**Kick-off: palletizing robot for hire to concrete block plants**

Our customer rents palletizing equipment to block plants. Sites change every few months, operators change with them, and the machines run in wet, abrasive dust. They need a heavy palletizing robot arm, supplied with its block gripper. We plan 400 a year.

**Needs**
- Payload 180 kg, gripper included, at 3200 mm reach from the slewing axis.
- Slewing and arm motions at 105°/s, tool turning at 300°/s. A full turn in one slew (±180°).
- The load stays level throughout.
- Grip a row of five hollow blocks, 390 x 190 x 190 mm and 12 kg each, laid side by side (950 x 390 mm), or a row of 40 mm slabs of the same outline.
- Build stacks 1.8 m high from pallets on the floor.
- Five million grips before structural repair.
- Loss of power or air must drop neither arm nor load.
- A runaway at full speed and load must be contained by the robot. Whatever is spent in doing so is replaced on site.
- A failed motor is changed and its axis re-referenced within four hours, with hand tools.
- Complete unit under 2.2 t, without the control cabinet.

**Fits**
- Eight M24 floor anchors on a 1230 mm circle.
- Tool interface ISO 9409-1-160-6-M10, as the customer owns other grippers.
- 400 V three-phase and air at 6 bar. Protection IP65 with cables plugged in.

**Cost**
Works cost at most €40,000 without the cabinet.

**Resources**
We have machining, turning, sheet-metal, welding, painting and assembly shops, and 3D printers for jigs. Regular suppliers cover iron, steel and light-alloy foundries, forging, heat treatment, gear cutting, extrusions, plastics and rubber moulding, die cutting, electronics, and motion and pneumatic components.

The designer's answer:

**1. Load cases**

The payload alone puts 180 × 9.81 × 3.2 = 5.7 kN m on the foot. The row weighs 60 kg, so the gripper may weigh 120 kg. In a runaway slew at full reach, an estimated 4420 kg m² turns at 1.83 rad/s: ½ × 4420 × 1.83² = 7.4 kJ.

**2. Reaching the top of the stack**

The links are 350 mm out to the shoulder, 1250 to the elbow, 1350 to the wrist and 250 to the tool axis, 3200 in all. The gripper hangs 655 mm below the flange, so the top slabs of a 1.8 m stack need the flange at 1.76 + 0.655 = 2.42 m. Standing on the floor, the robot would lift it to 1.94 m at most. A welded pedestal 1000 high solves this: with the upper arm at 60° and the forearm level, the flange is at 2.55 m, 2.58 m out.

**3. Keeping the load level without a motor at the wrist**

A powered tilt axis would need another motor and reducer like the tool's, about 35 kg at the arm's tip, which adds 35 × 9.81 × 1.35 = 460 N m at the elbow. Two parallelograms do it with rods. The load's 180 × 9.81 × 0.25 = 441 N m acts on a shortest lever of 203 mm, so at rest it loads the front rod with 2.2 kN. In normal travel neither parallelogram comes within 20° of folding flat.

The elbow drive works between forearm and bell crank. The rear rod takes its reaction to the column, so the shoulder lifts the load on a lever of 1.25 m, not 2.6 m.

**4. One drive for three axes**

Slew, shoulder and elbow each have the same 5 kW motor and a total ratio of 216:1. The motor's 28 N m at standstill gives about 5.1 kN m, and its 90 N m peak gives 16.5. The reducers bear 7.0 and 17.5 kN m.

- **Slew (A1):** peak torque reaches full speed in 4420 × 1.83 / 16,500 = 0.5 s. The reducer's bearings allow 29 kN m of tilt against an estimated 20 in a move. At mid-length the upper arm is roughly a box 326 x 226 x 14; the whole peak torque would bend it sideways with about 15 MPa. Its wall thickens toward the shoulder.
- **Shoulder (A2):** 7.6 kN m at full reach, more than the motor can hold, so it needs a counterbalance.
- **Elbow (A3):** payload 2.4 kN m, with forearm and wrist at most 4, against 5.0. A spur stage of 42:30 sets the motor 90 mm off the axis. A crossed roller bearing carries the forearm's other side.
- **Tool (A4):** 180 kg at a radius of gyration of about 0.5 m is 45 kg m². Reaching 5.24 rad/s in 0.4 s takes 590 N m against 750 from the motor and 980 from the reducer. Its hollow shaft passes hoses and the sensor cable.

**5. Carrying the arm's weight**

At 115 bar an oil cylinder of bore 63 and rod 32 pulls 26.6 kN. On its 227 mm lever with the arm level that is 6.0 kN m, which leaves 1.6 for the motor. A steel spring was the alternative. Over the 320 mm stroke, with force rising by no more than 1.6 times, it would have to be compressed by about 850 mm. Two nitrogen accumulators do the same beside the cylinder.

**6. Castings that meet the price**

A carbon-fibre forearm might save 20 kg, or 20 × 9.81 × 0.675 = 130 N m, under 3% of the elbow's rating. That doesn't pay for hand lay-up, so the forearm is sand-cast A356 with a wall of 8, thicker at the elbow. The column, upper arm, crank, rods and wrist are also A356. Iron would add some 250 kg in the two arm links alone. The base doesn't move, so it is ductile iron.

**7. A full turn, and a stop that survives it**

A fixed stop has width and can't allow 360°. Under the column a steel dog therefore pushes a loose block along a channel, which gives ±185°. The block then crushes aluminium honeycomb at 78 kN. Absorbing 7.4 kJ takes 95 mm, or 105 if the honeycomb is a tenth weak, as its strength varies by about that much. A slot in the channel's lid that ended after 97 mm would be too short, so it frees the full 150 mm of crush, good for 78 × 0.15 = 11.7 kJ. That lets the column overrun to 217°, where the cable loop needs about 1950 mm: 247° between its clamps at a radius of 345, and 460 for the bend. A loop of 1925 would be pulled tight, so it is 1995 long.

At the shoulder's upper end the rear rod leaves 3.1°, or 17.7 mm at the buffer. Rubber, whose force rises from zero, would peak at about 270 kN for 2.4 kJ; honeycomb holds 172 kN. The elbow's two pads are honeycomb too. All bear the drives' peak torque and are renewed after a crash.

**8. Gripping one row within 180 kg**

The gripper weighs about 109 kg, some 80 of it aluminium tube and plate. Steel with half the wall would weigh 116 kg in its place and leave under 40 kg for blocks.

Four jaws close from 1014 x 464 to 914 x 364. Two run to the end of their stroke as the datum and two clamp. End and side pairs hold 2 × 0.6 × 2.9 = 3.5 kN and 2 × 0.6 × 2.7 = 3.2 kN, against an estimated 1.1 from 70 kg in the fastest swing. The pads hang far below their guides, so all jaw guides roll. Rubber toe strips press low on the row, so that loose slabs hang as an arch. Weld toes are needle-peened against fatigue.

**9. Dust, cables and re-referencing**

Joints have lip seals, and the levelling rods' bearings sit behind a further seal on each side. The cables loop round the base's neck inside the drum, climb the rear rod in a conduit and follow the forearm. A 12 mm gauge pin through two links references an axis without instruments.

**Making, at 400 a year**

- **Large links:** sand cast, because the volume doesn't repay dies. They need draft, core openings and 3 mm of stock on milled faces. A356 is heat-treated to T6 before milling.
- **Pedestal, covers, brackets:** laser- or flame-cut plate, folded where needed. The pedestal's top is faced after welding.
- **Pins, flange, adapters, cylinder parts:** turned and milled; pins and piston rod ground.
- **Elbow gears:** hobbed and case-hardened.
- **Gripper:** sawn tube and laser-cut plate, welded; rail beds, shaft holes and the flange seat are finished afterwards.
- **Gaskets and linings:** die-cut.
- **Bought:** motors with brakes and resolvers, reducers, bearings, seals, accumulators, honeycomb, air cylinders, rails, connectors.

**Assembly and service**

1. Weld the pedestal; fit the slew reducer, stop channel and column to the base, and bolt it down.
2. Add shoulder reducer, upper arm, forearm, elbow reducer, crank and motors, with each link slung.
3. Fit the wrist, then shim and pin both rods.
4. Pin on the counterbalance, still empty.
5. Bolt on the gripper. Lay the harness from its finished connector plate, fill the slew reducer by its sight tube, then close drum and connector box.
6. Fill the other reducers, zero the axes and test the brakes. Charge the counterbalance last.

A main motor comes off with four M12 screws. At shoulder and elbow the arm must be slung first, and at the shoulder also held down against the counterbalance, as the brake leaves with the motor. Spare elbow and tool motors are kept with their pinions already fitted.

**Check**

Three changes have still to be worked out and aren't yet in the model that follows: the elbow's lower pad and a stop or cut-off for the tool axis, which hold up the robot's release, and the gripper's most stressed tubes, which hold up only work with slabs. Whether the side jaws must change too is open.

- Payload and reach: 3200 mm met; 180 kg met on drive torque, with the upper arm's slotted root to be strain-gauged.
- Speed: met in rpm by each drive alone, not yet shown under load. The main motors turn at 3780 of 3850 rpm, the tool's at 4030 of 4500. The elbow drive turns the forearm against the level, so shoulder and elbow can't both run at 105°/s in the same direction; the customer must be asked whether that will do. Lifting at full speed takes up to 4 × 1.83 = 7.3 kW at the elbow, above the motor's 5 kW, so its torque at speed and its heating over a cycle have to be worked out.
- Full turn: met, ±185°. Level load: met by the rods.
- Row: met for blocks, 109 + 60 = 169 kg. Loose slabs are to be tested: their arch, 30 mm high, carries 8 × 2.9 × 0.03 / 0.95 = 0.73 kN against about 0.57 from 36 kg in the fastest swing. The jaws take one row only and need room beside it, for an open side jaw at least 24 + 64 = 88 mm beside slabs and 24 + 14 + 250 + 12 = 300 mm beside blocks, as its struts and bar reach below the blocks' tops. Rows therefore can't be set down close together. This stays open: either the side jaws get thinner, with struts and bars above the blocks, or the customer's stacks may have such gaps.
- Stack height: met.
- Five million grips: to be tested with blocks. Missed with slabs, which need full pressure: about one million by estimate, so those frames must be inspected for cracks. Their most stressed tubes need deeper sections: at a weld's fatigue slope of 3, five times the life takes 5^(1/3) = 1.7 times less stress. The added weight has to stay within the 180 - 169 = 11 kg still free. The arm swings there and back, ten million times in all: the stress at the upper arm's slotted root has yet to be compared with A356's fatigue strength.
- Power or air loss: met for the arm by calculation. The shoulder brake holds 53 × 216 = 11.4 kN m against 7.6 without counterbalance. For the load, a non-return valve on each air cylinder traps the air; how long that holds is to be tested.
- Runaway: missed at the elbow's lower end and on the tool axis; to be tested once both are changed. With the drive cut, the slew stop has 150 - 95 = 55 mm to spare, or 45 with weak honeycomb. The cabinet must cut it in time, as peak torque alone would take 16.5 / 0.27 = 61 of the 78 kN. The tool axis has no stop in the model; a runaway there would wind up its hoses, so a stop or cut-off must be designed. With the forearm folded, a shoulder crash can drive the rear rod into an elbow pad, so both need inspection. At the elbow's lower end a crash may use about half a degree more than the front rod leaves free, so that rod is inspected too. The pad there needs stronger honeycomb, to stop the forearm short of the rod; what this puts on the pad's seat, the crank and the rear rod has to be worked out.
- Motor change in four hours: to be tested.
- Mass: met, about 1.8 t estimated.
- Anchors, tool interface, supplies: met.
- IP65: to be tested for motors, gear rooms, electronics and inlets. The connector box only guards jacketed cables.
- Cost: not costed; suppliers' prices and shop hours must be added up against the €40,000 before release. Cast forearm, shared drives and sand patterns serve it.
- The controller's limits bar poses in which forearm or gripper would meet the column.

design.py (build123d, millimetres) builds the pieces and their assembly, and ends with product, the parts list, where each made piece names the folder of its shop programs. Part 1 of 6:

FILE: design.py
"""Four-axis palletizing robot, 180 kg at 3200 mm, on its pedestal and with a four-sided block gripper.

A link is drawn as seen from the motors' side: x and y lie in the arm's plane, and z runs along the joints' axes toward the motors.
"""

import math
from bisect import bisect
from functools import cache
from itertools import accumulate
from typing import NamedTuple

from build123d import *


def polar(r, angle, centre=(0, 0)):
    return centre[0] + r * math.cos(math.radians(angle)), centre[1] + r * math.sin(math.radians(angle))


def circle_of(count, r, first=0, centre=(0, 0)):
    return [polar(r, first + 360 * k / count, centre) for k in range(count)]


def xyz(vector, digits=4):
    return [round(v, digits) + 0.0 for v in vector]


def grid(xs, ys):
    return [(x, y) for x in xs for y in ys]


# Axes and links
CENTRE = (0, 0)
PEDESTAL_H = 1000
SHOULDER = (-350, 750)
UPPER_ARM_L, FOREARM_L = 1250, 1350
FLANGE = (-250, -280)
REAR_LEVER, FRONT_LEVER = polar(725, 40), polar(580, 150)
HORN = (SHOULDER[0] + REAR_LEVER[0], SHOULDER[1] + REAR_LEVER[1])
ELBOW, WRIST = (UPPER_ARM_L, 0), (FOREARM_L, 0)
ROD_PLANE, CONDUIT_SEAT = 150, 212
UPPER_ARM_RISE, FOREARM_FALL, GRIPPER_TURN = 33, 33.5, 49.5
ARM_TURN, FOREARM_TURN = 180 - UPPER_ARM_RISE, 180 + FOREARM_FALL
A1_RANGE, A2_RANGE = (-185, 185), (-42, 87)

# End stops. They bear a drive's peak torque; after a crash at speed their buffers and pads are renewed.
# A1: a steel dog under the column drags a loose block along a channel until this meets a buffer, so that the axis makes more than a turn.
# Each half of a buffer is a block of honeycomb between two steel plates. It stops a crash at full speed, reach and payload before the block's horn reaches the end of its slot.
STOP_MARGIN = 0.5  # degrees from the end of a range to its buffer
DRAG_R, DRAG_ARC = 270, 23  # the block and each half of a buffer are mitred to so many degrees
DRAG_FOOT, DRAG_HORN, DRAG_BUFFER = (60, 72.1), (30, 50), (50, 60)  # width and height; width and length; width and height
DRAG_BUFFER_L = 2 * DRAG_R * math.tan(math.radians(DRAG_ARC / 2))
SHOE_T, DRAG_FLOOR_T, FENCE_T, FENCE_TOP_T, DRAG_LID_T = 20, 4, 25, 23, 6  # the top is faced to the channel's depth after welding
DOG_UNDER, DOG_SEAT, DOG_TENON, DOG_SCREWS = 293, 320, (40, 64, 20), grid((DRAG_R - 2,), (-17, 17))  # heights above the foot
DOG_REACH = 15  # degrees from the dog's middle to the block's as they touch
DRAG_TRAVEL = A1_RANGE[1] + STOP_MARGIN - 180 + DOG_REACH
# A2: a lug on the arm's hub presses a buffer squarely against one of two abutments of the column. A buffer is a block of honeycomb between two steel plates.
# It crushes at a steady force, and stops a crash at full speed and payload, even without the brake, before the piston or the rear rod runs out of room.
BUFFERS = {"Long buffer": (36, 52), "Buffer": (72, 28)}  # at the lower and at the upper end: height and length
BUFFER_W, BUFFER_BASE, BUFFER_INSIDE, BUFFER_Z = 50, 4, 292, -74
BUFFER_SCREW_HEAD = 13.5  # ISO 10642 M6, sunk in the base plate and reached through the honeycomb
ARM_LUG_TURN, ARM_LUG_R, ARM_LUG_W = 58.5, 370, 56
# A3: two pads on the raised ends of a bow on the forearm meet the bell crank squarely, one under its front lever and one at a nose on its back.
# Under its pale skin a pad is honeycomb between two steel plates, as the front rod leaves little room for a stroke
ELBOW_TRAVEL, STOP_PAD, STOP_PAD_Z, STOP_PAD_SEAT = (-90, 43), (48, 40, 55), 137, 8  # A2 + A3; height, width and length
STOP_FACES = [Pos(*polar(r, a)) * Rot(0, 0, aim) for r, a, aim in ((346, -25.6, -106), (289, 86, 170))]  # on the forearm, with x out of each pad's face

# Zeroing: an axis is at its reference where the fitter's gauge pin passes through a reamed hole of one link into a seat on the next.
GAUGE_D, GAUGE_R, GAUGE_FACE = 12, 336, -99

# Castings and fits. The aluminium castings are ordered in temper T6: they go out to be solution treated and aged before they are milled
DRAFT, STOCK, LEAD_IN, PLAY = 1.5, 3, 0.8, 0.04
MILLED_PLAY = 0.12  # added to the seats of bought pilots over 100
SEAL_LEAD = (4, 20)  # length and angle of the lead-in of a bore that an O-ring slides into
PITCH = {3: 0.5, 4: 0.7, 5: 0.8, 6: 1, 8: 1.25, 10: 1.5, 12: 1.75, 16: 2, 20: 2.5, 24: 3}
G14, G38 = (13.16, 1.337), (16.66, 1.337)  # ISO 228 G1/4 and G3/8: diameter, pitch
PLUG, M10X1 = (16, 1.5), (10, 1)
SEALED_PILOT = 6.4  # squeezes a 3 mm O-ring by a fifth under a motor's pilot

# Main reducers: z = 0 is the carrier's face, and the motor stands above it
CARRIER_D, CASE_D, SPIGOT_D = 400, 540, 440
CASE_FLANGE, CASE_SEAT, CASE_END, CARRIER_HEADS = -45, -85, -115, -94
CASE_R, CASE_DOWEL_TURN = 243, 180 + 180 / 28
CASE_SCREWS = circle_of(28, CASE_R)
CASE_DOWEL, CASE_GAUGE, CARRIER_DOWEL = [polar(CASE_R, CASE_DOWEL_TURN)], (CASE_R, 45), [(-180, 0)]
CARRIER_SCREWS = [polar(146, pillar + 14 * k) for pillar in (0, 120, 240) for k in range(-2, 3)]
CLUSTERS = (-15, -90, -165)
CLUSTER_SCREWS = [polar(r, middle + a) for middle in CLUSTERS for r, angles in ((148, (-22.5, -7.5, 7.5, 22.5)), (115, (-18, 0, 18))) for a in angles]
CRANKSHAFTS = circle_of(3, 72, 60)
ADAPTER_D, ADAPTER_H, ADAPTER_PILOT = 244, 90, 116
ADAPTER_SCREWS = circle_of(4, 107)
VENT_TURN, VENT_RISE = -22.5, 60  # A1 breathes through its carrier and the side of its adapter; on A2 this hole is plugged
COVER_D, COVER_T, COVER_BORE, COVER_DEPTH = 384, 10, 320, 58
COVER_SCREWS, COVER_PLUGS = circle_of(8, 181, 22.5), circle_of(2, 95, 90)
A1_FACE, A2_FACE, A3_FACE = 230, 30, 140
MAIN_PINS, ELBOW_PINS, SPUR_STAGE, ECCENTRIC = 70, 50, 37 / 12, 1.5

# Spur stage at the elbow: two ways through the carrier join its room to the reducer's oil bath, in which the wheel dips.
MODULE, PINION_TEETH, WHEEL_TEETH, GEAR_W, BACKLASH = 2.5, 30, 42, 26, 0.12
ELBOW_MOTOR = (0, MODULE * (PINION_TEETH + WHEEL_TEETH) / 2)
ELBOW_PAD, GEAR_PLANE = 235, 179
OIL_WAYS, GEAR_PLUGS, GEAR_PLUG_SEAT = circle_of(2, 46, 90), [polar(49, -90), polar(49, -148)], 222  # drain and level plug

# Sealed crossed roller bearing 160 x 295 x 35 between upper arm and forearm
RING_BORE, RING_D, RING_W, RING_SEAL = 160, 295, 35, (223.6, 228, 4)
RING_INNER_SCREWS, RING_OUTER_SCREWS = circle_of(12, 92), circle_of(12, 135)
ARM_FACE = A2_FACE + CASE_SEAT

# Pivots: sealed roller bearing 50 x 80 x 40 behind a DIN 472 circlip. A lip seal in each mouth keeps the dust out and holds a spacer in line for the pin.
# A shim, chosen to suit, fills the fork, and a cap on the pin's end draws cheeks, spacers and inner ring tight against the pin's head.
PIN_D, PIVOT_D, PIVOT_W, SPACER_W = 50, 80, 40, 14
EYE_W, FORK_W, FORK_GAP, PIN_SEAT, PIN_HEAD_D = 64, 130, 76, 56, 84
PIN_SCREW_R, SPACER_D, BACK_SEAL_D, PIVOT_SEAL_W, PIVOT_SEAL_GAP = 33.5, 60, 72, 8, 3
CIRCLIP_GROOVE = (83.5, 2.65)
SHIM, PIN_CAP_D, CAP_SEAT, FORK_FACE = (PIN_D, 62, 0.5), 62, FORK_W / 2 - STOCK, PIVOT_W / 2 + SPACER_W  # DIN 988 shim ring


class Motor(NamedTuple):
    flange: float
    body: float
    length: float
    pilot: float
    circle: float
    screw: float
    shaft: float
    shaft_l: float
    key: float

    @property
    def screws(self):
        return circle_of(4, self.circle / 2, 45)


MAIN_MOTOR = Motor(flange=196, body=180, length=305, pilot=180, circle=215, screw=12, shaft=32, shaft_l=58, key=10)  # IEC 60072 flange FF215
WRIST_MOTOR = Motor(flange=126, body=120, length=225, pilot=110, circle=130, screw=8, shaft=24, shaft_l=50, key=8)  # IEC 60072 flange FF130
MOTOR_FLANGE_T = 15
GEAR_BORE = MAIN_MOTOR.shaft - 0.02


# Features


class Cut(NamedTuple):
    """A machined feature that runs along axis from start to end, at places given in the two other coordinates.

    kind: drill, tap, ream; bore (a fit, with a lead-in); pocket; face (runs out over the edge); groove (inside a bore);
    ring (a groove in a face); flat (between two corners, left by a cutter of diameter d). inner: the diameter that is open already, or stays.
    frame: for features that lie at a slant. lead: the length and angle of a countersink, or of a lead-in that is more than a broken edge.
    """

    kind: str
    at: list
    d: float
    start: float
    end: float
    axis: str = "Z"
    inner: float = 0
    through: bool = False
    pitch: float = 0
    frame: Location = Location()
    lead: tuple = ()

    def points(self, level):
        k = "XYZ".index(self.axis)
        return [(self.frame * Pos(*p[:k], level, *p[k:])).position for p in self.at]

    @property
    def way(self):
        return (self.points(self.end)[0] - self.points(self.start)[0]).normalized()

    def solids(self):
        depth, r = abs(self.end - self.start), self.d / 2
        if self.kind == "flat":
            square = self._replace(frame=Location())
            a, b = square.points(self.start)[0], square.points(self.end)[1]
            block = box(*(sorted(pair) for pair in zip(a, b)))
            return [self.frame * block.fillet(r, block.edges().filter_by(getattr(Axis, self.axis)))]
        if self.kind == "bore" or self.lead:
            length, angle = self.lead or (LEAD_IN, 45)
            tool = turned([(0, 0), (r + length * math.tan(math.radians(angle)), 0), (r, length), (r, depth), (0, depth)])
        else:
            tool = tube(self.inner if self.kind == "ring" else 0, self.d, 0, depth)
        return [Plane(p, z_dir=self.way) * tool for p in self.points(self.start)]

    def threads(self, male=False):
        return [{"male": male, "d": self.d, "pitch": self.pitch or PITCH[self.d], "from": xyz(a), "to": xyz(b)} for a, b in zip(self.points(self.start), self.points(self.end))]


def remove(*solids):
    add(list(solids), mode=Mode.SUBTRACT)


def machine(*cuts):
    remove(*(solid for cut in cuts for solid in cut.solids()))


def box(x, y, z):
    return Solid.make_box(x[1] - x[0], y[1] - y[0], z[1] - z[0], Plane((x[0], y[0], z[0])))


def rod(d, start, end):
    way = Vector(end) - Vector(start)
    return Solid.make_cylinder(d / 2, way.length, Plane(start, z_dir=way))


def corners(points):
    """The circles (x, y, r) that round the corners (x, y, radius) of an anticlockwise polygon; r is negative in a hollow corner."""
    circles = []
    for before, here, after in zip(points[-1:] + points[:-1], points, points[1:] + points[:1]):
        p = Vector(here[:2])
        a, b = (p - Vector(before[:2])).normalized(), (Vector(after[:2]) - p).normalized()
        r = math.copysign(here[2] if len(here) > 2 else 0, a.cross(b).Z)
        centre = p + Vector(-a.Y - b.Y, a.X + b.X) * (r / (1 + a.dot(b)))
        circles.append((centre.X, centre.Y, r))
    return circles


def belt(circles, inset=0.0):
    """The outline that runs anticlockwise round the circles, on their common tangents."""
    circles = [(Vector(x, y), r - inset) for x, y, r in circles]
    normals, edges = [], []
    for (a, ra), (b, rb) in zip(circles, circles[1:] + circles[:1]):
        normals.append(math.atan2((b - a).Y, (b - a).X) - math.acos((ra - rb) / (b - a).length))
    for k, (centre, r) in enumerate(circles):
        after, r_after = circles[(k + 1) % len(circles)]
        swing = (normals[k] - normals[k - 1]) % math.copysign(math.tau, r)
        ways = [Vector(math.cos(t), math.sin(t)) for t in (normals[k - 1], normals[k - 1] + swing / 2, normals[k])]
        if r:
            edges.append(Edge.make_three_point_arc(*(centre + way * r for way in ways)))
        edges.append(Edge.make_line(centre + ways[2] * r, after + ways[2] * r_after))
    return Wire(edges)


def outline(points):
    return Face(belt(corners(points)))


def turned(profile):
    """A body of revolution about z, from corners (r, z) or (r, z, radius)."""
    return Solid.revolve(Plane.XZ * outline(profile), 360, Axis.Z)


def tube(bore, d, z0, z1):
    return turned([(bore / 2, z0), (d / 2, z0), (d / 2, z1), (bore / 2, z1)])


def slab(circles, z, *ends, edge=0, draft=DRAFT):
    """A drafted extrusion that is widest at z and runs to one end, or to one on each side; edge rounds the ends."""
    levels = sorted((z, *ends))
    solid = Solid.make_loft([Pos(0, 0, h) * belt(circles, abs(h - z) * math.tan(math.radians(draft))) for h in levels], ruled=True)
    rims = [e for e in solid.edges() if any(abs((e @ 0).Z - h) + abs((e @ 1).Z - h) < 1e-3 for h in ends)]
    return solid.fillet(edge, rims) if edge else solid


def boss(at, d, z0, z1, edge=3, draft=3.0):
    """A round, drafted boss that rises from z0 to its face of diameter d at z1."""
    foot = d / 2 + abs(z1 - z0) * math.tan(math.radians(draft))
    return Pos(*at) * turned([(0, z0), (foot, z0), (d / 2, z1, edge), (0, z1)])


def barrel(at, d, z0, mid, z1, edge):
    """A round eye, drafted both ways from the parting at mid."""
    slope = math.tan(math.radians(DRAFT))
    return Pos(*at) * turned([(0, z0), (d / 2 - slope * (mid - z0), z0, edge), (d / 2, mid), (d / 2 - slope * (z1 - mid), z1, edge), (0, z1)])


def section(x, y0, y1, z0, z1, above, below, mid, slope):
    """The outline across x; above and below say how full each half is (2 an ellipse, 6 nearly square). Both lean in from mid by slope."""
    y, half, edges = (y0 + y1) / 2, (y1 - y0) / 2, []
    for high, power in ((z1 - mid, above), (z0 - mid, below)):
        lean = slope * abs(high)
        turns = [k * math.pi / 400 for k in range(401)]
        rise = [abs(math.sin(t)) ** (2 / power) if 0 < k < 400 else 0 for k, t in enumerate(turns)]
        fine = [Vector(x, y + (half - lean * r) * math.copysign(abs(math.cos(t)) ** (2 / power), math.cos(t)), mid + high * r) for t, r in zip(turns, rise)]
        run = [0, *accumulate((b - a).length for a, b in zip(fine, fine[1:]))]
        spots = [(bisect(run, s := run[-1] * k / 16) - 1, s) for k in range(1, 16)]
        points = [fine[0], *(fine[i] + (fine[i + 1] - fine[i]) * ((s - run[i]) / (run[i + 1] - run[i])) for i, s in spots), fine[-1]]
        ways = [Vector(0, -lean, way * high).normalized() * (run[-1] / 16) for way in (1, -1)]
        edges.append(Edge.make_spline(points, ways, parameters=list(range(17)), scale=False))
    return Wire(edges)


def even(rows, count):
    """Rows at even steps, on curves that pass through the given ones and never overshoot them."""
    rates = [[(v - u) / (b[0] - a[0]) for u, v in zip(a, b)] for a, b in zip(rows, rows[1:])]
    slopes = [rates[0], *([2 * p * q / (p + q) if p * q > 0 else 0 for p, q in zip(a, b)] for a, b in zip(rates, rates[1:])), rates[-1]]
    out = []
    for i in range(count):
        x = rows[0][0] + (rows[-1][0] - rows[0][0]) * i / (count - 1)
        k = min(bisect([r[0] for r in rows], x), len(rows) - 1) - 1
        h = rows[k + 1][0] - rows[k][0]
        t = (x - rows[k][0]) / h
        out.append([(1 + 2 * t) * (1 - t) ** 2 * a + t * (1 - t) ** 2 * h * p + t * t * (3 - 2 * t) * b + t * t * (t - 1) * h * q
                    for a, b, p, q in zip(rows[k], rows[k + 1], slopes[k], slopes[k + 1])])
    return out


def body(rows, mid=0, wall=0):
    """A smooth solid along x through rows (x, y0, y1, z0, z1, above, below), parted at z = mid; with wall, the room inside it."""
    slope = math.tan(math.radians(2.5))
    return Solid.make_loft([section(x, y0 + wall, y1 - wall, z0 + wall, z1 - wall, above, below, mid, slope) for x, y0, y1, z0, z1, above, below in even(rows, 3 * len(rows))])


def narrowed(rows, more):
    """The rows of a room whose wall is thicker by so much more at each of its first rows."""
    return [(x, y0 + t, y1 - t, z0 + t, z1 - t, *full) for (x, y0, y1, z0, z1, *full), t in zip(rows, more)] + rows[len(more):]


def circlip_groove(at, rim, way):
    return Cut("groove", at, CIRCLIP_GROOVE[0], rim + way * CIRCLIP_GROOVE[1], rim)


def bearing_seat(at, face, way, name):
    """The seat of a pivot bearing under a face; way is 1 if the face looks up."""
    rim = face - way * (EYE_W - PIVOT_W) / 2
    return {f"{name} seat": Cut("bore", at, PIVOT_D, face, rim - way * PIVOT_W, inner=68), f"{name} groove": circlip_groove(at, rim, way)}


def eye_cuts(at, relief, top):
    """A rod's eye: both faces, relieved for the fork, and the bearing's seat."""
    near, far = ROD_PLANE + EYE_W / 2, ROD_PLANE - EYE_W / 2
    return {"eye face": Cut("pocket", at, relief, top, near), "eye hole": Cut("pocket", at, 69, near, far - 1), **bearing_seat(at, near, 1, "bearing"),
            "eye back": Cut("pocket", at, relief, far - 12, far), "back seal seat": Cut("bore", at, BACK_SEAL_D, far, ROD_PLANE - PIVOT_W / 2 - PIVOT_SEAL_GAP, inner=56)}


def eye_core(at):
    return barrel(at, 66, ROD_PLANE - 70, ROD_PLANE, ROD_PLANE + 70, 0)


def pin_screws(at=CENTRE):
    return circle_of(6, PIN_SCREW_R, 0, at)


def pin_cuts(at, top, seat, end):
    """A fork's bore, with the recess and the screw holes for the pin's head, and the seat of its cap."""
    way = math.copysign(1, end - seat)
    return {"pin recess": Cut("pocket", at, PIN_HEAD_D + 4, top, seat), "pin bore": Cut("bore", at, PIN_D, seat, end, through=True),
            "pin screws": Cut("tap", [p for centre in at for p in pin_screws(centre)], 6, seat, seat + way * 17),
            "cap seat": Cut("pocket", at, PIN_CAP_D + 3, end + way * (STOCK + 1), end)}


def stud_cuts(name, at, top, seat, axis="Z", d=8, spot=32):
    """A spot face and the tapped hole for a clamp's stud or a screw."""
    return {f"{name} seats": Cut("pocket", at, spot, top, seat, axis), f"{name} holes": Cut("tap", at, d, seat, seat + math.copysign(2 * d, seat - top), axis)}


def plug_holes(at, face, end, axis="Z"):
    return Cut("tap", at, PLUG[0], face, end, axis, through=True, pitch=PLUG[1])


def at_centre(points, centre):
    return [(x + centre[0], y + centre[1]) for x, y in points]


# Base

BASE_D, BASE_SEAT, BASE_RELIEF, TROUGH_FLOOR, BOLT_SEAT = 994, A1_FACE + CASE_SEAT, 2, 22, 28
DRAIN_HOLES = circle_of(4, 345, 20)
BASE_BOLTS = [polar(458, quarter + side) for quarter in range(0, 360, 90) for side in (-12, 12)]
BASE_PINS = circle_of(2, 470, 90)
BOX_TURN = 45  # the base is drawn with its tongue for the connector box along x
BOX_X, BOX_W, BOX_H, BOX_BEVEL, BOX_SEAT, BOX_FOOT, BOX_FOOT_X = (390, 610), 330, 224, 102, 19, 30, (412, 456)
BOX_SCREWS, PANEL_FOOT_SCREWS = grid((sum(BOX_FOOT_X) / 2,), (-182, 182)), grid((578,), (-135, 135))
TONGUE = [(400, -158, 10), (BOX_X[1] - 2, -158, 10), (BOX_X[1] - 2, 158, 10), (400, 158, 10)]  # the box's floor
LOOP_R = 345
LOOP_BASE_CLAMP, LOOP_COLUMN_CLAMP = 95, 65
SADDLE, SADDLE_TURN, SADDLE_SEAT, SADDLE_BORE, SADDLE_SPAN = (402, 50), 140, 10, 36, 64  # holds the harness down under the turning drum
# Two ports in the neck reach the oil of A1 from behind one half of the drum: a drain, and a sight tube that it is filled by, up to the upper main bearing
OIL_PORTS = [Cut("tap", [(0, 96)], G38[0], 281, 265, "X", pitch=G38[1], frame=Rot(0, 0, a)) for a in (-90, -45)]  # ISO 7 Rp3/8
OIL_PASSAGES = [port._replace(kind="drill", d=10, start=port.end, end=COVER_BORE / 2 - 1, through=True, pitch=0) for port in OIL_PORTS]


def in_base(points):
    return [polar(math.hypot(x, y), math.degrees(math.atan2(y, x)) - BOX_TURN) for x, y in points]


def dowel_slot(at, d, start, end, axis="Z", turn=0):
    """A pilot centres each flange of a reducer, so its dowel lies in a radial slot and only sets its turn. The slot runs along x before it is turned."""
    return Cut("flat", [(at[0] + hand * (d / 2 + 2), at[1] + hand * (d + PLAY) / 2) for hand in (-1, 1)], 8, start, end, axis, frame=Rot(0, 0, turn))


def case_cuts(seat):
    """What a reducer's case is bolted to."""
    return {"case face": Cut("face", [CENTRE], 580, seat + 10, seat, inner=420),
            "case pilot": Cut("bore", [CENTRE], SPIGOT_D + MILLED_PLAY, seat, seat + CASE_END - CASE_SEAT - 2, inner=420, lead=SEAL_LEAD),
            "case screws": Cut("tap", CASE_SCREWS, 16, seat, seat - 38),
            "case dowel": dowel_slot((CASE_R, 0), 12, seat, seat - 17, turn=CASE_DOWEL_TURN)}


def cover_cuts(seat):
    """The seat of the oil cover behind a reducer."""
    floor = seat - COVER_DEPTH
    return {"cover seat": Cut("pocket", [CENTRE], COVER_D + 2, floor - STOCK - 1, floor, inner=COVER_BORE - 10), "cover screws": Cut("tap", COVER_SCREWS, 8, floor, floor + 20)}


BASE_CUTS = {
    "drain holes": Cut("drill", DRAIN_HOLES, 7, TROUGH_FLOOR, BASE_RELIEF, through=True),
    "foot": Cut("face", [CENTRE], BASE_D + 20, -STOCK - 1, 0, inner=800),
    **cover_cuts(BASE_SEAT),
    **case_cuts(BASE_SEAT),
    "bolt seats": Cut("pocket", in_base(BASE_BOLTS), 60, BOLT_SEAT + 30, BOLT_SEAT),  # room for a 36 mm impact socket
    "bolt holes": Cut("pocket", in_base(BASE_BOLTS), 26, BOLT_SEAT, -0.5),
    "pin holes": Cut("bore", in_base(BASE_PINS), 20, BOLT_SEAT + STOCK, 0, through=True),
    "left box seat": Cut("flat", [(BOX_FOOT_X[0] - 10, 150), (500, 197)], 20, TROUGH_FLOOR + 1, BOX_SEAT),
    "right box seat": Cut("flat", [(BOX_FOOT_X[0] - 10, -197), (500, -150)], 20, TROUGH_FLOOR + 1, BOX_SEAT),
    "panel seat": Cut("flat", [(BOX_X[1] - 55, -170), (BOX_X[1] + 10, 170)], 20, TROUGH_FLOOR + 1, BOX_SEAT),
    "box screws": Cut("tap", BOX_SCREWS + PANEL_FOOT_SCREWS, 6, BOX_SEAT, BOX_SEAT - 14),
    "saddle seat": Cut("pocket", [SADDLE], 150, TROUGH_FLOOR + 1, SADDLE_SEAT),
    "saddle screws": Cut("tap", circle_of(2, SADDLE_SPAN / 2, SADDLE_TURN + 90, SADDLE), 6, SADDLE_SEAT, 0, through=True),
    **stud_cuts("clamp", [polar(LOOP_R, LOOP_BASE_CLAMP - BOX_TURN)], 34, 30, spot=46),
}


@cache
def base_casting():
    top, floor = BASE_SEAT + STOCK, BASE_SEAT - COVER_DEPTH - STOCK
    with BuildPart() as part:
        add(turned([(BASE_D / 2 - 0.5, -STOCK), (BASE_D / 2, BASE_RELIEF), (BASE_D / 2 - 1, 30, 8), (420, 58, 10), (402, 58, 5), (400, TROUGH_FLOOR, 24), (283, TROUGH_FLOOR, 15), (279, top),
                    (216, top), (214, floor + 26, 3), (COVER_BORE / 2, floor + 26), (COVER_BORE / 2 + 1, floor), (250, floor, 15), (256, BASE_RELIEF), (405, BASE_RELIEF), (410, -STOCK)]))
        add(slab(corners(TONGUE), BASE_RELIEF, TROUGH_FLOOR))
        remove(slab(corners([(330, -204, 12), (700, -204, 12), (700, 204, 12), (330, 204, 12)]), 70, TROUGH_FLOOR, draft=5))
        for quarter in range(0, 360, 90):
            remove(Rot(0, 0, quarter - BOX_TURN) * slab(corners([(420, -135, 35), (560, -135, 35), (560, 135, 35), (420, 135, 35)]), 70, BOLT_SEAT + STOCK, draft=6))
        add(boss(BASE_CUTS["clamp seats"].at[0], 38, TROUGH_FLOOR - 5, 33))
    return part.part


def make_base():
    with BuildPart() as part:
        add(base_casting())
        machine(*BASE_CUTS.values(), *OIL_PORTS, *OIL_PASSAGES)
    return part.part


# Column: y is the height above the base's foot

DISC_D, DISC_TOP, DISC_UNDER, COLUMN_WALL = 816, 430, 402, 18
HOOD_BACK, ARM_PARTING = -45, -172
TAIL, TAIL_FACE = (515, 660), 32
BALANCER_PLANE = -215
TAIL_BACK = BALANCER_PLANE + FORK_FACE
# Trunk: height; front at the parting; front corner x, z; crease z; rear corner x, z
TRUNK = [(410, -325, -185, 302, 287, 378, 85), (490, -480, -350, 271, 262, 378, 85), (562, -572, -500, 244, 238, 376, 86), (620, -612, -566, 229, 217, 372, 88),
         (690, -628, -602, 215, 190, 364, 90), (750, -632, -610, 204, 164, 356, 84), (820, -626, -604, 192, 132, 346, 70), (890, -600, -578, 178, 98, 336, 50)]
TRUNK_TOP = corners([(-700, 380, 20), (420, 380, 20), (420, 660, 20), (100, 818, 200), (-300, 862, 400), (-700, 815, 20)])
TAIL_OUTLINE = [(-120, 432, 22), (352, 432, 24), (421, 500, -36), (*TAIL, 72), (400, 1130, -402), (110, 715, 60)]
TAIL_ROOM = [(162, 448, 12), (340, 448, 12), (421, 500, -62), (*TAIL, 52), (400, 1130, -422), (162, 725, 12)]
HORN_PLANE = Plane((*HORN, 177), x_dir=(15, 0, -1), z_dir=(1 / 15, -1 / 16, 1))
HORN_T = 60
HORN_OUTLINE = [(-612, 770, 15), (60, 690, 15), (336, 600, 24), (354, 720, 200), (288, 1215, 20), (150, 1215, 12), (140, 1172, 8), (58, 1172, 14), (40, 1075, 70),
                (-190, 925, 700), (-610, 852, 30)]
HORN_PANEL = [(-570, 700, 15), (305, 560, 15), (318, 720, 100), (268, 1128, 28), (120, 1135, 30), (50, 1040, 150), (-180, 893, 600), (-574, 826, 22)]
HORN_WINDOW = [(30, 858, 22), (150, 795, 22), (205, 940, 100), (236, 1078, 20), (188, 1084, 20), (125, 945, 100)]
MOTOR_POCKET = [(-578, 660, 90), (-480, 575, 130), (-300, 582, 230), (10, 825, 26), (-290, 868, 300), (-470, 856, 100), (-572, 826, 22)]
CORE_HOLE, CORE_HOLE_D, ACCESS_HOLE = (40, 540), 92, polar(CASE_R, 108, SHOULDER)
TRUNK_SEAM, HORN_NOTCH = [(116, 500, 2.5), (82, 780, 2.5)], [(-400, 850, 4), (-400, 900, 4)]
HOOD_EAR, HOOD_EAR_HOLE = [(-578, 955, 4), (-462, 1035, 4), (-492, 1070, 8), (-553, 1067, 10), (-601, 1005, 8)], (-552, 1029)
SLOPE = math.tan(math.radians(DRAFT))
BUFFER_SEATS = [(BUFFER_INSIDE + height / 2, ARM_LUG_W / 2 - SLOPE * (BUFFER_Z - ARM_PARTING) + length) for height, length in BUFFERS.values()]
# Where the arm's lug stands as it meets a buffer, and to which side of it the buffer lies
SHOULDER_STOPS = [(Pos(*SHOULDER) * Rot(0, 0, ARM_TURN + ARM_LUG_TURN - end + hand * STOP_MARGIN), hand) for end, hand in zip(A2_RANGE, (1, -1))]
SHOULDER_BUFFERS = [frame * Pos(r, hand * seat, BUFFER_Z) * Rot(hand * (90 + DRAFT), 0, 0) for (frame, hand), (r, seat) in zip(SHOULDER_STOPS, BUFFER_SEATS)]
# Each abutment runs out along the hood's rim. The rim thickens inward toward the upper one, and a strap behind the ear ties that one forward
HOOD_RIM_R, HOOD_RIM_CENTRE = 304, polar(18, -70, SHOULDER)
ABUTMENT_HEELS, ABUTMENT_TAIL = (328, 344), [(260, 185, 8), (228, 162, 5)]
ABUTMENT_STRAP = [(290, -58, 5), (367, -58, 5), (367, -30, 40), (300, 108, 5), (280, 100, 5)]
A1_GAUGE, A2_GAUGE = polar(CASE_GAUGE[0], CASE_GAUGE[1] + BOX_TURN), polar(GAUGE_R, 104, SHOULDER)  # A1 at 0, the upper arm 45 degrees up
DOG_LUG = [(*polar(r, a), k) for r, a, k in ((150, 18, 2), (310, 26, 20), (312, 43, 200), (312, 61, 200), (306, 79, 200), (285, 97, 20), (150, 100, 2))]
DOG_LUG_Z, DOG_TURN = (DOG_SEAT - STOCK, 364), Rot(0, BOX_TURN, 0)
BOARD_SEAT, BOARD_BOX_AT, BOARD_BOX = 390, (482, -42), (200, 92, 46)
BOARD_BOX_SCREWS = grid((-92, 92), (-36, 36))
DISC_FALL, DISC_BOLTS = 1.2, [(-120, -335), (85, -325), (322, -188), (338, -156)]
GROMMET, COLUMN_EARTH, LUG_T = (300, -30), (282, -198), 2
GROMMET_D = 84  # cored; an M40 plug passes beside the other cables before the split grommet goes in
DRUM_Z, DRUM_T, DRUM_SCREW_Z, DRUM_SCREWS = (62, 402), 3, 391, (10, 63, 117, 170)  # the cable loop rolls along the inside of the drum

COLUMN_CUTS = {
    "A1 face": Cut("pocket", [CENTRE], 450, A1_FACE - 10, A1_FACE - 6, "Y", inner=ADAPTER_D),
    "A1 pilot": Cut("bore", [CENTRE], CARRIER_D + MILLED_PLAY, A1_FACE - 6, A1_FACE, "Y", inner=ADAPTER_D),
    "A1 screws": Cut("tap", CARRIER_SCREWS, 16, A1_FACE, A1_FACE + 34, "Y"),
    "A1 dowel": dowel_slot(*CARRIER_DOWEL, 12, A1_FACE, A1_FACE + 17, "Y"),
    "A1 gauge": Cut("ream", [(A1_GAUGE[0], -A1_GAUGE[1])], GAUGE_D, *DOG_LUG_Z, "Y", through=True),
    "dog seat": Cut("flat", [(228, -66), (320, 66)], 20, DOG_LUG_Z[0] - 1, DOG_SEAT, "Y", frame=DOG_TURN),
    "dog pocket": Cut("flat", [(DOG_SCREWS[0][0] + hand * DOG_TENON[0] / 2, hand * DOG_TENON[1] / 2) for hand in (-1, 1)], 20, DOG_SEAT, DOG_SEAT + DOG_TENON[2] + 1, "Y", frame=DOG_TURN),
    "dog screws": Cut("tap", DOG_SCREWS, 12, DOG_SEAT + DOG_TENON[2] + 1, DOG_LUG_Z[1], "Y", through=True, frame=DOG_TURN),
    **stud_cuts("loop clamp", [polar(LOOP_R, -LOOP_COLUMN_CLAMP)], DISC_UNDER - 12, DISC_UNDER - 8, "Y", spot=46),
    "A2 pilot": Cut("bore", [SHOULDER], CARRIER_D + MILLED_PLAY, A2_FACE - 6, A2_FACE, inner=ADAPTER_D),
    "A2 screws": Cut("tap", at_centre(CARRIER_SCREWS, SHOULDER), 16, A2_FACE, A2_FACE + 34),
    "A2 dowel": dowel_slot(*at_centre(CARRIER_DOWEL, SHOULDER), 12, A2_FACE, A2_FACE + 17),
    "A2 gauge": Cut("ream", [A2_GAUGE], GAUGE_D, GAUGE_FACE, 20, through=True),
    "tail back": Cut("pocket", [TAIL], 110, TAIL_BACK - STOCK - 1, TAIL_BACK),
    "tail face": Cut("pocket", [TAIL], 96, TAIL_FACE + 28, TAIL_FACE),
    "tail bore": Cut("bore", [TAIL], PIN_D, TAIL_FACE, TAIL_BACK, through=True),
    "tail screws": Cut("tap", pin_screws(TAIL), 6, TAIL_FACE, TAIL_FACE - 17),
    **eye_cuts([HORN], 150, 190),
    **stud_cuts("hood screw", [polar(282, 148, SHOULDER)], 80, 44, spot=36),
    **stud_cuts("bracket", [(250, 975), (278, 968)], 210, CONDUIT_SEAT - 8, spot=44),
    **stud_cuts("lead clamp", [(10, 868)], 162, 158, spot=44),
    **stud_cuts("earth", [COLUMN_EARTH], DISC_UNDER - 1, DISC_UNDER + 1, "Y", d=6, spot=44),
    "box seat": Cut("flat", [(434, -160), (531, 80)], 20, BOARD_SEAT + 12, BOARD_SEAT, "X"),
    "box screws": Cut("tap", [(BOARD_BOX_AT[0] + y, BOARD_BOX_AT[1] + z) for z, y in BOARD_BOX_SCREWS], 5, BOARD_SEAT, BOARD_SEAT - 14, "X"),
}
DISC_ROOF, FAR_ROOF = (Pos(0, DISC_TOP) * Rot(hand * DISC_FALL - 90, 0, 0) for hand in (1, -1))
COLUMN_JIG_CUTS = [Cut("tap", [A1_GAUGE], G38[0], 0, -24, through=True, pitch=G38[1], frame=FAR_ROOF), Cut("tap", DISC_BOLTS, 12, 0, -26, through=True, frame=DISC_ROOF),
                   *(Cut("tap", [CENTRE], 6, 0, -15, frame=seat) for seat in SHOULDER_BUFFERS), Cut("drill", [HOOD_EAR_HOLE], 20, 20, -20, through=True),
                   Cut("drill", [(A1_FACE + VENT_RISE, 0)], 16, 158, ADAPTER_D / 2 + 3, "X", through=True, frame=Rot(0, VENT_TURN, 0)),
                   *(Cut("tap", [(DRUM_SCREW_Z, 0)], 6, DISC_D / 2, DISC_D / 2 - 17, "X", through=True, frame=Rot(0, BOX_TURN + half + a, 0)) for half in (0, 180) for a in DRUM_SCREWS)]


def trunk(wall=0):
    wires = []
    for y, ridge, front, front_z, crease_z, rear, rear_z in even(TRUNK, 13):
        plan = [(ridge + 2 * wall, 0), (ridge + 4 + 2 * wall, HOOD_BACK + 5 + wall, 10), (rear - 2 - wall, HOOD_BACK + 5 + wall, 10), (rear - wall, 0),
                (rear - 4 - wall, rear_z - wall, 20), (90, crease_z - wall, 120), (front + 2 * wall, front_z - wall, 24)]
        wires.append(Plane.XZ.offset(-y) * belt(corners(plan)))
    return Solid.make_loft(wires)


def on_horn(points, z, end, **how):
    return HORN_PLANE * slab(corners([(x - HORN[0], y - HORN[1], r) for x, y, r in points]), z, end, **how)


def roof(y, way):
    """All above (way = 1) or below a level face of the column, which falls off to both sides of the parting."""
    fall = 500 * math.tan(math.radians(DISC_FALL))
    return Solid.extrude(Plane.YZ.offset(-500) * outline([(y, 0), (y - way * fall, -500), (y + way * 200, -500), (y + way * 200, 500), (y - way * fall, 500)]), (1000, 0, 0))


def tail_slant(wall=0):
    return Solid.extrude(Plane.XZ.offset(-300) * outline([(-200, 92 - wall), (330, 92 - wall, 150), (620, 16 - wall), (620, 150), (-200, 150)]), (0, 600, 0))


def abutment(hand, seat, heel):
    face, top = seat[1] + SLOPE * BUFFER_Z, 2 * seat[0] - BUFFER_INSIDE + 5
    plan = [(270, face, 5), (top, face, 5), (heel, 108, 12), *ABUTMENT_TAIL]
    return slab(corners([(x, hand * y, r) for x, y, r in plan][::hand]), 0, GAUGE_FACE, 20, edge=2)


@cache
def column_outside():
    with BuildPart() as disc:
        add(Rot(-90, 0, 0) * turned([(0, A1_FACE - 15), (284, A1_FACE - 15), (284, 372), (DISC_D / 2 - 18, 372), (DISC_D / 2 - 0.1, 382), (DISC_D / 2 - 0.1, 413), (DISC_D / 2 - 22, 433), (0, 433)]))
        remove(roof(DISC_TOP, 1))
    with BuildPart() as horn:
        add(on_horn(HORN_OUTLINE, -HORN_T, 0, edge=4, draft=7))
        remove(on_horn(HORN_PANEL, 2, -28, edge=6, draft=12))
    with BuildPart() as tail:
        add(slab(TAIL_OUTLINE, 0, -140, 120))
        remove(tail_slant())
        fillet([e for e in tail.edges() if min((e @ 0).Z, (e @ 1).Z) > 1 or max((e @ 0).Z, (e @ 1).Z) < -139], 12)
    with BuildPart() as part:
        add(trunk())
        add(slab(TRUNK_TOP, 0, -100, 320), mode=Mode.INTERSECT)
        add(trunk(-1.5) & slab(TRUNK_SEAM, 100, 320, draft=0.3))
        add([disc.part, horn.part])
        add(Pos(*SHOULDER) * turned([(0, HOOD_BACK), (320, HOOD_BACK, 5), (322, 0), (320, 34, 25), (165, 150), (0, 150)]))
        add([tail.part, slab(corners(HOOD_EAR), 0, -20, 20, edge=2)])
        add(slab(corners([(335, 418, 12), (BOARD_SEAT + 7, 418, 12), (BOARD_SEAT + 7, 545, 12), (335, 545, 12)]), 0, -148, 64, edge=4))
        add(boss(TAIL, 96, -130, TAIL_BACK - STOCK))
        add(boss(HORN, 124, ROD_PLANE - EYE_W / 2 - STOCK, ROD_PLANE + EYE_W / 2 + STOCK + 1, edge=2, draft=DRAFT))
        leg = [(690, 308, 346, -10, 100), (1135, 262, 292, 98, 125)]
        add(Solid.make_loft([Plane.XZ.offset(-y) * belt(corners([(x0, z0, 10), (x1, z0, 10), (x1 - 4, z1, 10), (x0, z1, 10)])) for y, x0, x1, z0, z1 in leg]))
        add([frame * abutment(hand, seat, heel) for (frame, hand), seat, heel in zip(SHOULDER_STOPS, BUFFER_SEATS, ABUTMENT_HEELS)])
        add(SHOULDER_STOPS[1][0] * slab(corners(ABUTMENT_STRAP), 0, HOOD_BACK, edge=2))
        remove(slab(corners(MOTOR_POCKET), 300, A2_FACE + ADAPTER_H - 8, edge=8))
        remove(slab(corners(HORN_WINDOW), 200, 70, draft=2), slab(HORN_NOTCH, 210, 184))
        add(slab([(*at, 21) for at in COLUMN_CUTS["bracket seats"].at], 120, CONDUIT_SEAT - 5, draft=3))
        add(boss(COLUMN_CUTS["lead clamp seats"].at[0], 32, 125, 161))
    return part.part


@cache
def column_cores():
    """The rooms of the trunk and tail with the A1 motor's well, the room of the A2 reducer, and the hollow under the disc."""
    y, z = BOARD_BOX_AT
    with BuildPart() as room:
        add(trunk(COLUMN_WALL))
        add(Solid.extrude(Pos(0, 0, -100) * outline([(-620, DISC_TOP + 4), (400, DISC_TOP + 4), (400, 645), (100, 795), (15, 795), (-285, 562), (-480, 560), (-620, 680)]), (0, 0, 420)),
            mode=Mode.INTERSECT)
        remove(Pos(*SHOULDER) * turned([(0, -100), (316, -100), (316, 26), (200, 116), (0, 116)]))
        add(slab(TAIL_ROOM, 0, -120, 100).cut(tail_slant(COLUMN_WALL + 2), boss(TAIL, 116, 80, -10, edge=0)))
        well = [(-112, -108, 40), (312, -120, 25), (312, 30, 25), (84, 104, 60), (-112, 104, 40)]
        add(Solid.extrude(Plane.XZ.offset(-DISC_TOP - 4) * outline(well), (0, 270, 0)))
        add(Solid.extrude(Plane.XZ.offset(-DISC_TOP - 200) * outline([(-106, -106, 38), (290, -116, 25), (290, 20, 25), (82, 101, 60), (-106, 101, 38)]), (0, 400, 0)))
        add(rod(ADAPTER_D + 8, (0, A1_FACE - 20, 0), (0, DISC_TOP + 10, 0)))
        add(rod(GROMMET_D, *((GROMMET[0], level, GROMMET[1]) for level in (DISC_UNDER - 15, DISC_TOP + 12))))
        add(boss(CORE_HOLE, CORE_HOLE_D - 4, 180, 330, edge=0, draft=DRAFT))
        add(slab(corners([(330, y - 31, 8), (450, y - 31, 8), (450, y + 31, 8), (330, y + 31, 8)]), 0, z - 76, z + 76))
    reducer = Pos(*SHOULDER) * turned([(0, -190), (294, -190), (299, 0), (298, 16, 8), (216, 80, 8), (214, A2_FACE - 6), (ADAPTER_D / 2 + 5, A2_FACE - 6),
                                       (ADAPTER_D / 2 + 4, 71), (188, 71, 10), (188, 99, 10), (ADAPTER_D / 2 + 3, 99), (ADAPTER_D / 2 + 2, A2_FACE + ADAPTER_H + 18), (0, A2_FACE + ADAPTER_H + 18)])
    reducer &= Pos(*HOOD_RIM_CENTRE) * turned([(0, -200), (HOOD_RIM_R - 5.5, -200), (HOOD_RIM_R, 0), (HOOD_RIM_R - 1, 14, 8), (222, 78), (220, 150), (0, 150)])
    under = Rot(-90, 0, 0) * turned([(0, 150), (DISC_D / 2 - 16, 150), (DISC_D / 2 - 16, DISC_UNDER, 8), (158, DISC_UNDER, 14), (158, 273, 8),
                                     (214, 270, 6), (214, A1_FACE - 9), (0, A1_FACE - 9)])
    clamp_boss = Rot(-90, 0, 0) * boss(polar(LOOP_R, LOOP_COLUMN_CLAMP), 38, DISC_UNDER + 5, DISC_UNDER - 11)
    dog_lug = Rot(-90, 0, 0) * slab(corners(DOG_LUG), *DOG_LUG_Z)
    return room.part, reducer + boss(ACCESS_HOLE, 46, 20, 135, edge=0, draft=DRAFT), under.cut(clamp_boss, dog_lug, roof(165, -1))

def make_column():
    with BuildPart() as part:
        add(column_outside())
        for core in column_cores():
            remove(core)
        machine(*COLUMN_CUTS.values())
        machine(*COLUMN_JIG_CUTS)
    return part.part


# Upper arm: x runs from the shoulder to the elbow, +y is its underside

ARM_WALL = 14
# Each swing of A1 bends the arm sideways, so its wall thickens toward the shoulder and runs on through the hub's hollow to the flange
ARM_ROOT_WALL, ARM_SLOT_R = (18, 18, 8), 16
ARM_WALL_FEET, ARM_WALL_FOOT_D = [((50, 300), (-300, -110)), ((-30, 300), (90, 300))], 456
UPPER_ARM = [(40, -268, 236, -300, -118, 3.6, 7), (150, -256, 216, -335, -116, 3.4, 7), (300, -226, 176, -348, -116, 3.2, 7), (480, -196, 156, -350, -118, 3, 7),
             (750, -176, 150, -346, -120, 3, 7), (980, -188, 156, -336, -114, 3, 7), (1150, -200, 178, -322, -100, 3.2, 7), (1250, -190, 186, -312, -96, 3.4, 7)]
ARM_HEAD_D, ARM_HEAD_BACK, ARM_LID_D, ARM_LID_SEAT = 392, -322, 270, -319
ARM_RIB = [(190, -170, 10), (190, -268, 10), (780, -192, 2500), (1290, -236, 200), (1385, -110, 10)]
ARM_RIB_PLANE, ARM_RIB_T, ARM_PAD, ARM_FIXINGS, ARM_FIXING_SEAT = -250, 16, (372, -118), [(1052, -132), (1032, -108)], -117
ARM_LID_SCREWS = circle_of(6, 124)
ARM_BOSS = (168, -254)
# Half plans and tops of the lug and of its foot, which spreads out over the hub beside the abutments' way
ARM_LUG = [([(255, 54, 6), (286, ARM_LUG_W / 2, 12), (ARM_LUG_R, ARM_LUG_W / 2, 6)], BUFFER_Z + BUFFER_W / 2), ([(240, 100, 6), (ARM_LUG_R + 3, ARM_LUG_W / 2 + 3, 6)], GAUGE_FACE - 5)]
ARM_LUG_BEVEL = Plane(Rot(0, 0, 20) * Pos(313, 0, BUFFER_Z + BUFFER_W / 2) * Rot(0, 35, 0))  # the folded forearm passes over it
BALANCER_LEVER = (240, -92)
BALANCER_EYE = polar(*BALANCER_LEVER)
BALANCER_PIN_SEAT, ARM_SLOT_W = BALANCER_PLANE - PIN_SEAT - 2, 72
BALANCER_CAP_SEAT = BALANCER_PIN_SEAT + PIN_SEAT + CAP_SEAT
ARM_HOLE, ARM_CARTRIDGES = (470, -18), [polar(GAUGE_R, 181, ELBOW), polar(GAUGE_R, -31)]
CARTRIDGE_D, CARTRIDGE_L, CARTRIDGE_HEAD = 18, 12, 5
CARTRIDGE_SEAT = GAUGE_FACE - 3 - CARTRIDGE_HEAD

UPPER_ARM_CUTS = {
    **case_cuts(ARM_FACE),
    "case face": Cut("pocket", [CENTRE], CASE_D + 24, ARM_FACE + 10, ARM_FACE, inner=420),
    "ring face": Cut("ring", [ELBOW], 230, ARM_FACE + 6, ARM_FACE, inner=RING_BORE - MILLED_PLAY),
    "ring screws": Cut("drill", at_centre(RING_INNER_SCREWS, ELBOW), 11, ARM_FACE, ARM_FACE - 34, through=True),
    "cartridge seats": Cut("pocket", ARM_CARTRIDGES, 44, CARTRIDGE_SEAT + STOCK + 1, CARTRIDGE_SEAT),
    "cartridge holes": Cut("bore", ARM_CARTRIDGES, CARTRIDGE_D, CARTRIDGE_SEAT, CARTRIDGE_SEAT - CARTRIDGE_L - 2),
    "fixing seats": Cut("pocket", ARM_FIXINGS, 26, ARM_FIXING_SEAT + 6, ARM_FIXING_SEAT),
    "fixing holes": Cut("tap", ARM_FIXINGS, 10, ARM_FIXING_SEAT, ARM_FIXING_SEAT - 17, through=True),
    "pad hole": Cut("tap", [ARM_PAD], 10, CARTRIDGE_SEAT + STOCK, CARTRIDGE_SEAT - 19),
    **cover_cuts(ARM_FACE),
    "ring screw seats": Cut("pocket", at_centre(RING_INNER_SCREWS, ELBOW), 22, ARM_FACE - 34, ARM_FACE - 30),
    "lid seat": Cut("pocket", [ELBOW], ARM_LID_D + 4, ARM_LID_SEAT - 9, ARM_LID_SEAT, inner=210),
    "lid screws": Cut("tap", at_centre(ARM_LID_SCREWS, ELBOW), 6, ARM_LID_SEAT, ARM_LID_SEAT + 14),
    **pin_cuts([BALANCER_EYE], BALANCER_PLANE - 80, BALANCER_PIN_SEAT, BALANCER_CAP_SEAT),
    "outer cheek": Cut("pocket", [BALANCER_EYE], 72, BALANCER_PLANE - FORK_FACE + STOCK, BALANCER_PLANE - FORK_FACE),
    "inner cheek": Cut("pocket", [BALANCER_EYE], 72, BALANCER_PLANE + FORK_FACE + SHIM[2] - STOCK, BALANCER_PLANE + FORK_FACE + SHIM[2]),
}


@cache
def upper_arm_outside():
    with BuildPart() as part:
        add(body(UPPER_ARM, ARM_PARTING))
        add(turned([(0, -183), (280, -183, 6), (281, ARM_PARTING), (277, ARM_FACE + STOCK), (216, ARM_FACE + STOCK), (214, ARM_FACE - 35, 3), (0, ARM_FACE - 35)]))
        add(Pos(*ELBOW) * turned([(0, ARM_HEAD_BACK), (ARM_HEAD_D / 2 - 4, ARM_HEAD_BACK, 36), (ARM_HEAD_D / 2, ARM_PARTING), (ARM_HEAD_D / 2 - 4, ARM_FACE - 6, 20),
                                  (106, ARM_FACE - 6), (104, ARM_FACE + 5), (0, ARM_FACE + 5)]))
        add(slab([(*BALANCER_EYE, 64), (270, -160, 52), (90, -150, 60)], ARM_PARTING, BALANCER_PLANE - 76, -117, edge=14))
        lug, foot = (slab(corners([(x, -y, r) for x, y, r in half] + half[::-1]), ARM_PARTING, -180, top, edge=2) for half, top in ARM_LUG)
        add([Rot(0, 0, ARM_LUG_TURN) * solid for solid in (lug.split(ARM_LUG_BEVEL, Keep.BOTTOM), foot)])
        add(barrel(ARM_BOSS, 62, -290, ARM_PARTING, -160, 10))
        add([slab(corners(ARM_RIB), ARM_RIB_PLANE, ARM_RIB_PLANE - ARM_RIB_T / 2, ARM_RIB_PLANE + ARM_RIB_T / 2, edge=5), boss(ARM_PAD, 56, ARM_PARTING + 2, CARTRIDGE_SEAT + STOCK)])
        add([boss(at, 34, ARM_PARTING + 2, CARTRIDGE_SEAT + STOCK) for at in ARM_CARTRIDGES])
    return part.part


@cache
def upper_arm_core():
    """The hollow, with its prints at both hubs and at the hole in its side, and the slot for the counterbalance's rod."""
    with BuildPart() as part:
        add(turned([(180, -164), (256, -164, 10), (256, -99, 8), (236, -99), (208, -117), (180, -117)]))
        remove(*(box(x, y, (ARM_PARTING, 0)) & tube(0, ARM_WALL_FOOT_D, ARM_PARTING, 0) for x, y in ARM_WALL_FEET))
        add(body(narrowed(UPPER_ARM[:-1], ARM_ROOT_WALL), ARM_PARTING, ARM_WALL) - box((0, 62), (-300, 300), (-400, 0)))
        remove(boss(BALANCER_EYE, 92, -200, BALANCER_CAP_SEAT + 2, draft=DRAFT))
        add(boss(BALANCER_EYE, PIN_CAP_D + 5, BALANCER_CAP_SEAT + 2, -129))
        remove(Pos(*ELBOW) * tube(0, 290, -400, ARM_LID_SEAT + 22))
        add(turned([(0, -400), (196, -400), (203, ARM_PARTING), (201, ARM_FACE - COVER_DEPTH - STOCK), (COVER_BORE / 2 + 2, ARM_FACE - COVER_DEPTH - STOCK),
                    (COVER_BORE / 2, ARM_FACE), (0, ARM_FACE)]))
        add(Pos(*ELBOW) * turned([(0, -400), (108, -400), (111, ARM_LID_SEAT + 20), (176, ARM_LID_SEAT + 20, 25), (178, ARM_FACE - 33, 20), (62, ARM_FACE - 33),
                                  (60, ARM_FACE + 40), (0, ARM_FACE + 40)]))
        add(boss(ARM_HOLE, 54, -150, -70, edge=0, draft=DRAFT))
        slot = slab(corners([(-310, -330, 18), (200, -330, 18), (68, -218, 30), (68, -125, 18), (-310, -20, 18)]), 0, -ARM_SLOT_W / 2, ARM_SLOT_W / 2, edge=ARM_SLOT_R)
        add(Pos(0, 0, BALANCER_PLANE) * slot.cut(*(boss(BALANCER_EYE, 68, way * (ARM_SLOT_W / 2 + 2), way * (FORK_FACE - 2), edge=2) for way in (1, -1))))
    return part.part


def make_upper_arm():
    with BuildPart() as part:
        add(upper_arm_outside())
        remove(upper_arm_core())
        machine(*UPPER_ARM_CUTS.values())
    return part.part



FOREARM_SEAT, FOREARM_WALL, FOREARM_TIP = A3_FACE + CASE_SEAT, 8, 116
FOREARM = [(130, -222, 214, -36, 40, 4, 4), (290, -226, 180, -52, 66, 3.2, 3.2), (400, -218, 146, -80, 92, 2.4, 2.8), (520, -202, 123, -92, 98, 2, 2.6),
           (650, -178, 111, -95, 99, 2.2, 2.5), (900, -135, 101, -86, 97, 2.5, 2.2), (1100, -104, 93, -79, 93, 2.6, 2), (1255, -88, 86, -104, 104, 3.4, 3.4),
           (1350, -80, 80, -108, 108, 4, 4)]
FOREARM_ROOT_WALL = (4, 8, 2)  # more wall toward the elbow, so that a full one is left under the reducer's milled seat
FOREARM_SLOTS = [[(490, -60, 32), (580, -48, 32)], [(1010, -12, 30), (1100, -8, 30)]]
FOREARM_GATE, FOREARM_CLAMP, FOREARM_CLAMP_SEAT = (395, -70), (1185, 22), 106
RING_SEAT = ARM_FACE + RING_W
ELBOW_PLUGS, FOREARM_WEB = circle_of(2, 203, 90), (-1, FOREARM_SEAT - 35)
A3_GAUGE = (GAUGE_R, 101)  # the forearm 80 degrees from the upper arm
TIP_SHOULDER, TIP_THROAT = FOREARM_TIP - (EYE_W + PIVOT_W) / 2, 70
# A pipe leads grease from a nipple on the forearm's rim to the groove round the elbow's bearing
GREASE_WAY = Cut("tap", [(0, RING_SEAT - 14)], M10X1[0], 165, RING_D / 2 - 1, "X", through=True, pitch=M10X1[1], frame=Rot(0, 0, 255))
GREASE_RIM_HOLE = GREASE_WAY._replace(kind="drill", d=15, start=266, end=248, pitch=0)


def tip_cuts(name, way):
    """One end of the bore that runs through the forearm's tip; each bearing lies on a shoulder."""
    return {f"{name} throat": Cut("pocket", [WRIST], TIP_THROAT, way * FOREARM_TIP, way * 46, inner=58), **bearing_seat([WRIST], way * FOREARM_TIP, way, f"{name} bearing")}


FOREARM_CUTS = {
    **case_cuts(FOREARM_SEAT),
    "case face": Cut("pocket", [CENTRE], CASE_D + 10, FOREARM_SEAT + 11, FOREARM_SEAT, inner=420),
    "case screws": Cut("tap", CASE_SCREWS, 16, FOREARM_SEAT, FOREARM_SEAT - 43),
    "near tip": Cut("pocket", [WRIST], 184, FOREARM_TIP + STOCK + 3, FOREARM_TIP, inner=60),
    **tip_cuts("near", 1),
    "gate pad": Cut("pocket", [FOREARM_GATE], 44, FOREARM_TIP + 5, FOREARM_CLAMP_SEAT),
    **stud_cuts("clamp", [FOREARM_CLAMP], FOREARM_TIP + 5, FOREARM_CLAMP_SEAT, spot=44),
    "ring seat": Cut("bore", [CENTRE], RING_D + MILLED_PLAY, -45, RING_SEAT, inner=236),
    "ring screws": Cut("tap", RING_OUTER_SCREWS, 10, RING_SEAT, RING_SEAT + 27),
    "plug seats": Cut("pocket", ELBOW_PLUGS, 28, FOREARM_WEB[0] - 1, FOREARM_WEB[0] + 2),
    "plug holes": plug_holes(ELBOW_PLUGS, FOREARM_WEB[0] + 2, FOREARM_WEB[1]),
    "far tip": Cut("pocket", [WRIST], 184, -FOREARM_TIP - STOCK - 1, -FOREARM_TIP, inner=60),
    **tip_cuts("far", -1),
    "gauge": Cut("ream", [polar(*A3_GAUGE)], GAUGE_D, GAUGE_FACE, 22, through=True),
}


@cache
def forearm_outside():
    with BuildPart() as part:
        add(body(FOREARM))
        add(turned([(0, -45), (264.5, -45, 3), (266, 0), (264.8, FOREARM_SEAT + STOCK), (0, FOREARM_SEAT + STOCK)]))
        add(barrel(WRIST, 172, -FOREARM_TIP - STOCK, 0, FOREARM_TIP + STOCK, 3))
        add([slab([(*polar(*A3_GAUGE), 19), (*polar(250, A3_GAUGE[1]), 42)], 0, -22, 22, edge=6), boss(polar(*A3_GAUGE), 28, -2, GAUGE_FACE, draft=DRAFT)])
        add([boss(at, 32, 70, FOREARM_CLAMP_SEAT + STOCK) for at in (FOREARM_GATE, FOREARM_CLAMP)])
        remove(turned([(0, FOREARM_WEB[1]), (215.5, FOREARM_WEB[1], 3), (218, 100), (0, 100)]))
        remove(turned([(0, -60), (145, -60), (143, RING_SEAT - STOCK), (122, RING_SEAT - STOCK), (120, FOREARM_WEB[0], 6), (0, FOREARM_WEB[0])]))
        remove(turned([(163, -60), (251, -60), (248, FOREARM_WEB[0], 8), (167, FOREARM_WEB[0], 8)]))
    return part.part


@cache
def forearm_cores():
    with BuildPart() as room:
        add(body(narrowed(FOREARM, FOREARM_ROOT_WALL), wall=FOREARM_WALL))
        remove(tube(0, 524, -100, 100), Pos(*WRIST) * tube(0, 160, -150, 150))
        remove(*(boss(at, 30, 120, FOREARM_CLAMP_SEAT - 26) for at in (FOREARM_GATE, FOREARM_CLAMP)))
        add([slab(slot, 50, 170) for slot in FOREARM_SLOTS])
    return room.part, Pos(*WRIST) * turned([(0, -170), (31, -170), (33, -52), (58, -40), (58, 40), (33, 52), (31, 170), (0, 170)])


def make_forearm():
    with BuildPart() as part:
        add(forearm_outside())
        remove(*forearm_cores())
        machine(*FOREARM_CUTS.values(), GREASE_WAY, GREASE_RIM_HOLE)
    return part.part


# Bell crank

CRANK_OUTLINE = [(0, 0, 197), (620, -10, -415), (*REAR_LEVER, 62), (330, -300, 822), (-430, 760, -408), (*FRONT_LEVER, 60), (-350, 70, -150)]
CRANK_BACK, CRANK_FACE, CRANK_WALL, CLUSTER_SEAT = 115, 198, 12, 168
CRANK_ROOM = [(-436, 256, 20), (-330, 246, 100), (-215, 200, 30), (0, 262, 200), (215, 205, 25), (320, 310, 200), (488, 418, 20), (488, 506, 20), (130, 482, 400), (-270, 352, 200), (-436, 330, 20)]
CRANK_HUB_ROOM = [(-216, 205, 20), (-180, 88, 12), (-80, 62, 10), (80, 62, 10), (186, 88, 12), (235, 240, 20), (0, 300, 50)]
CRANK_WINDOWS = [((-200, 292), 98, 47, 0), ((292, 376), 122, 46, 27)]
CRANK_NOSE, CRANK_NOSE_Z = [(0, -24, 5), (85, -36, 10), (85, 40, 10), (0, 40, 5)], (CRANK_BACK + 1, 165)
CRANK_CLAMP, CRANK_LEAD_CLAMPS = (175, 442), [(-45, 370), (-178, 120)]
ELBOW_MOTOR_SCREWS = circle_of(4, MAIN_MOTOR.circle / 2, 0, ELBOW_MOTOR)
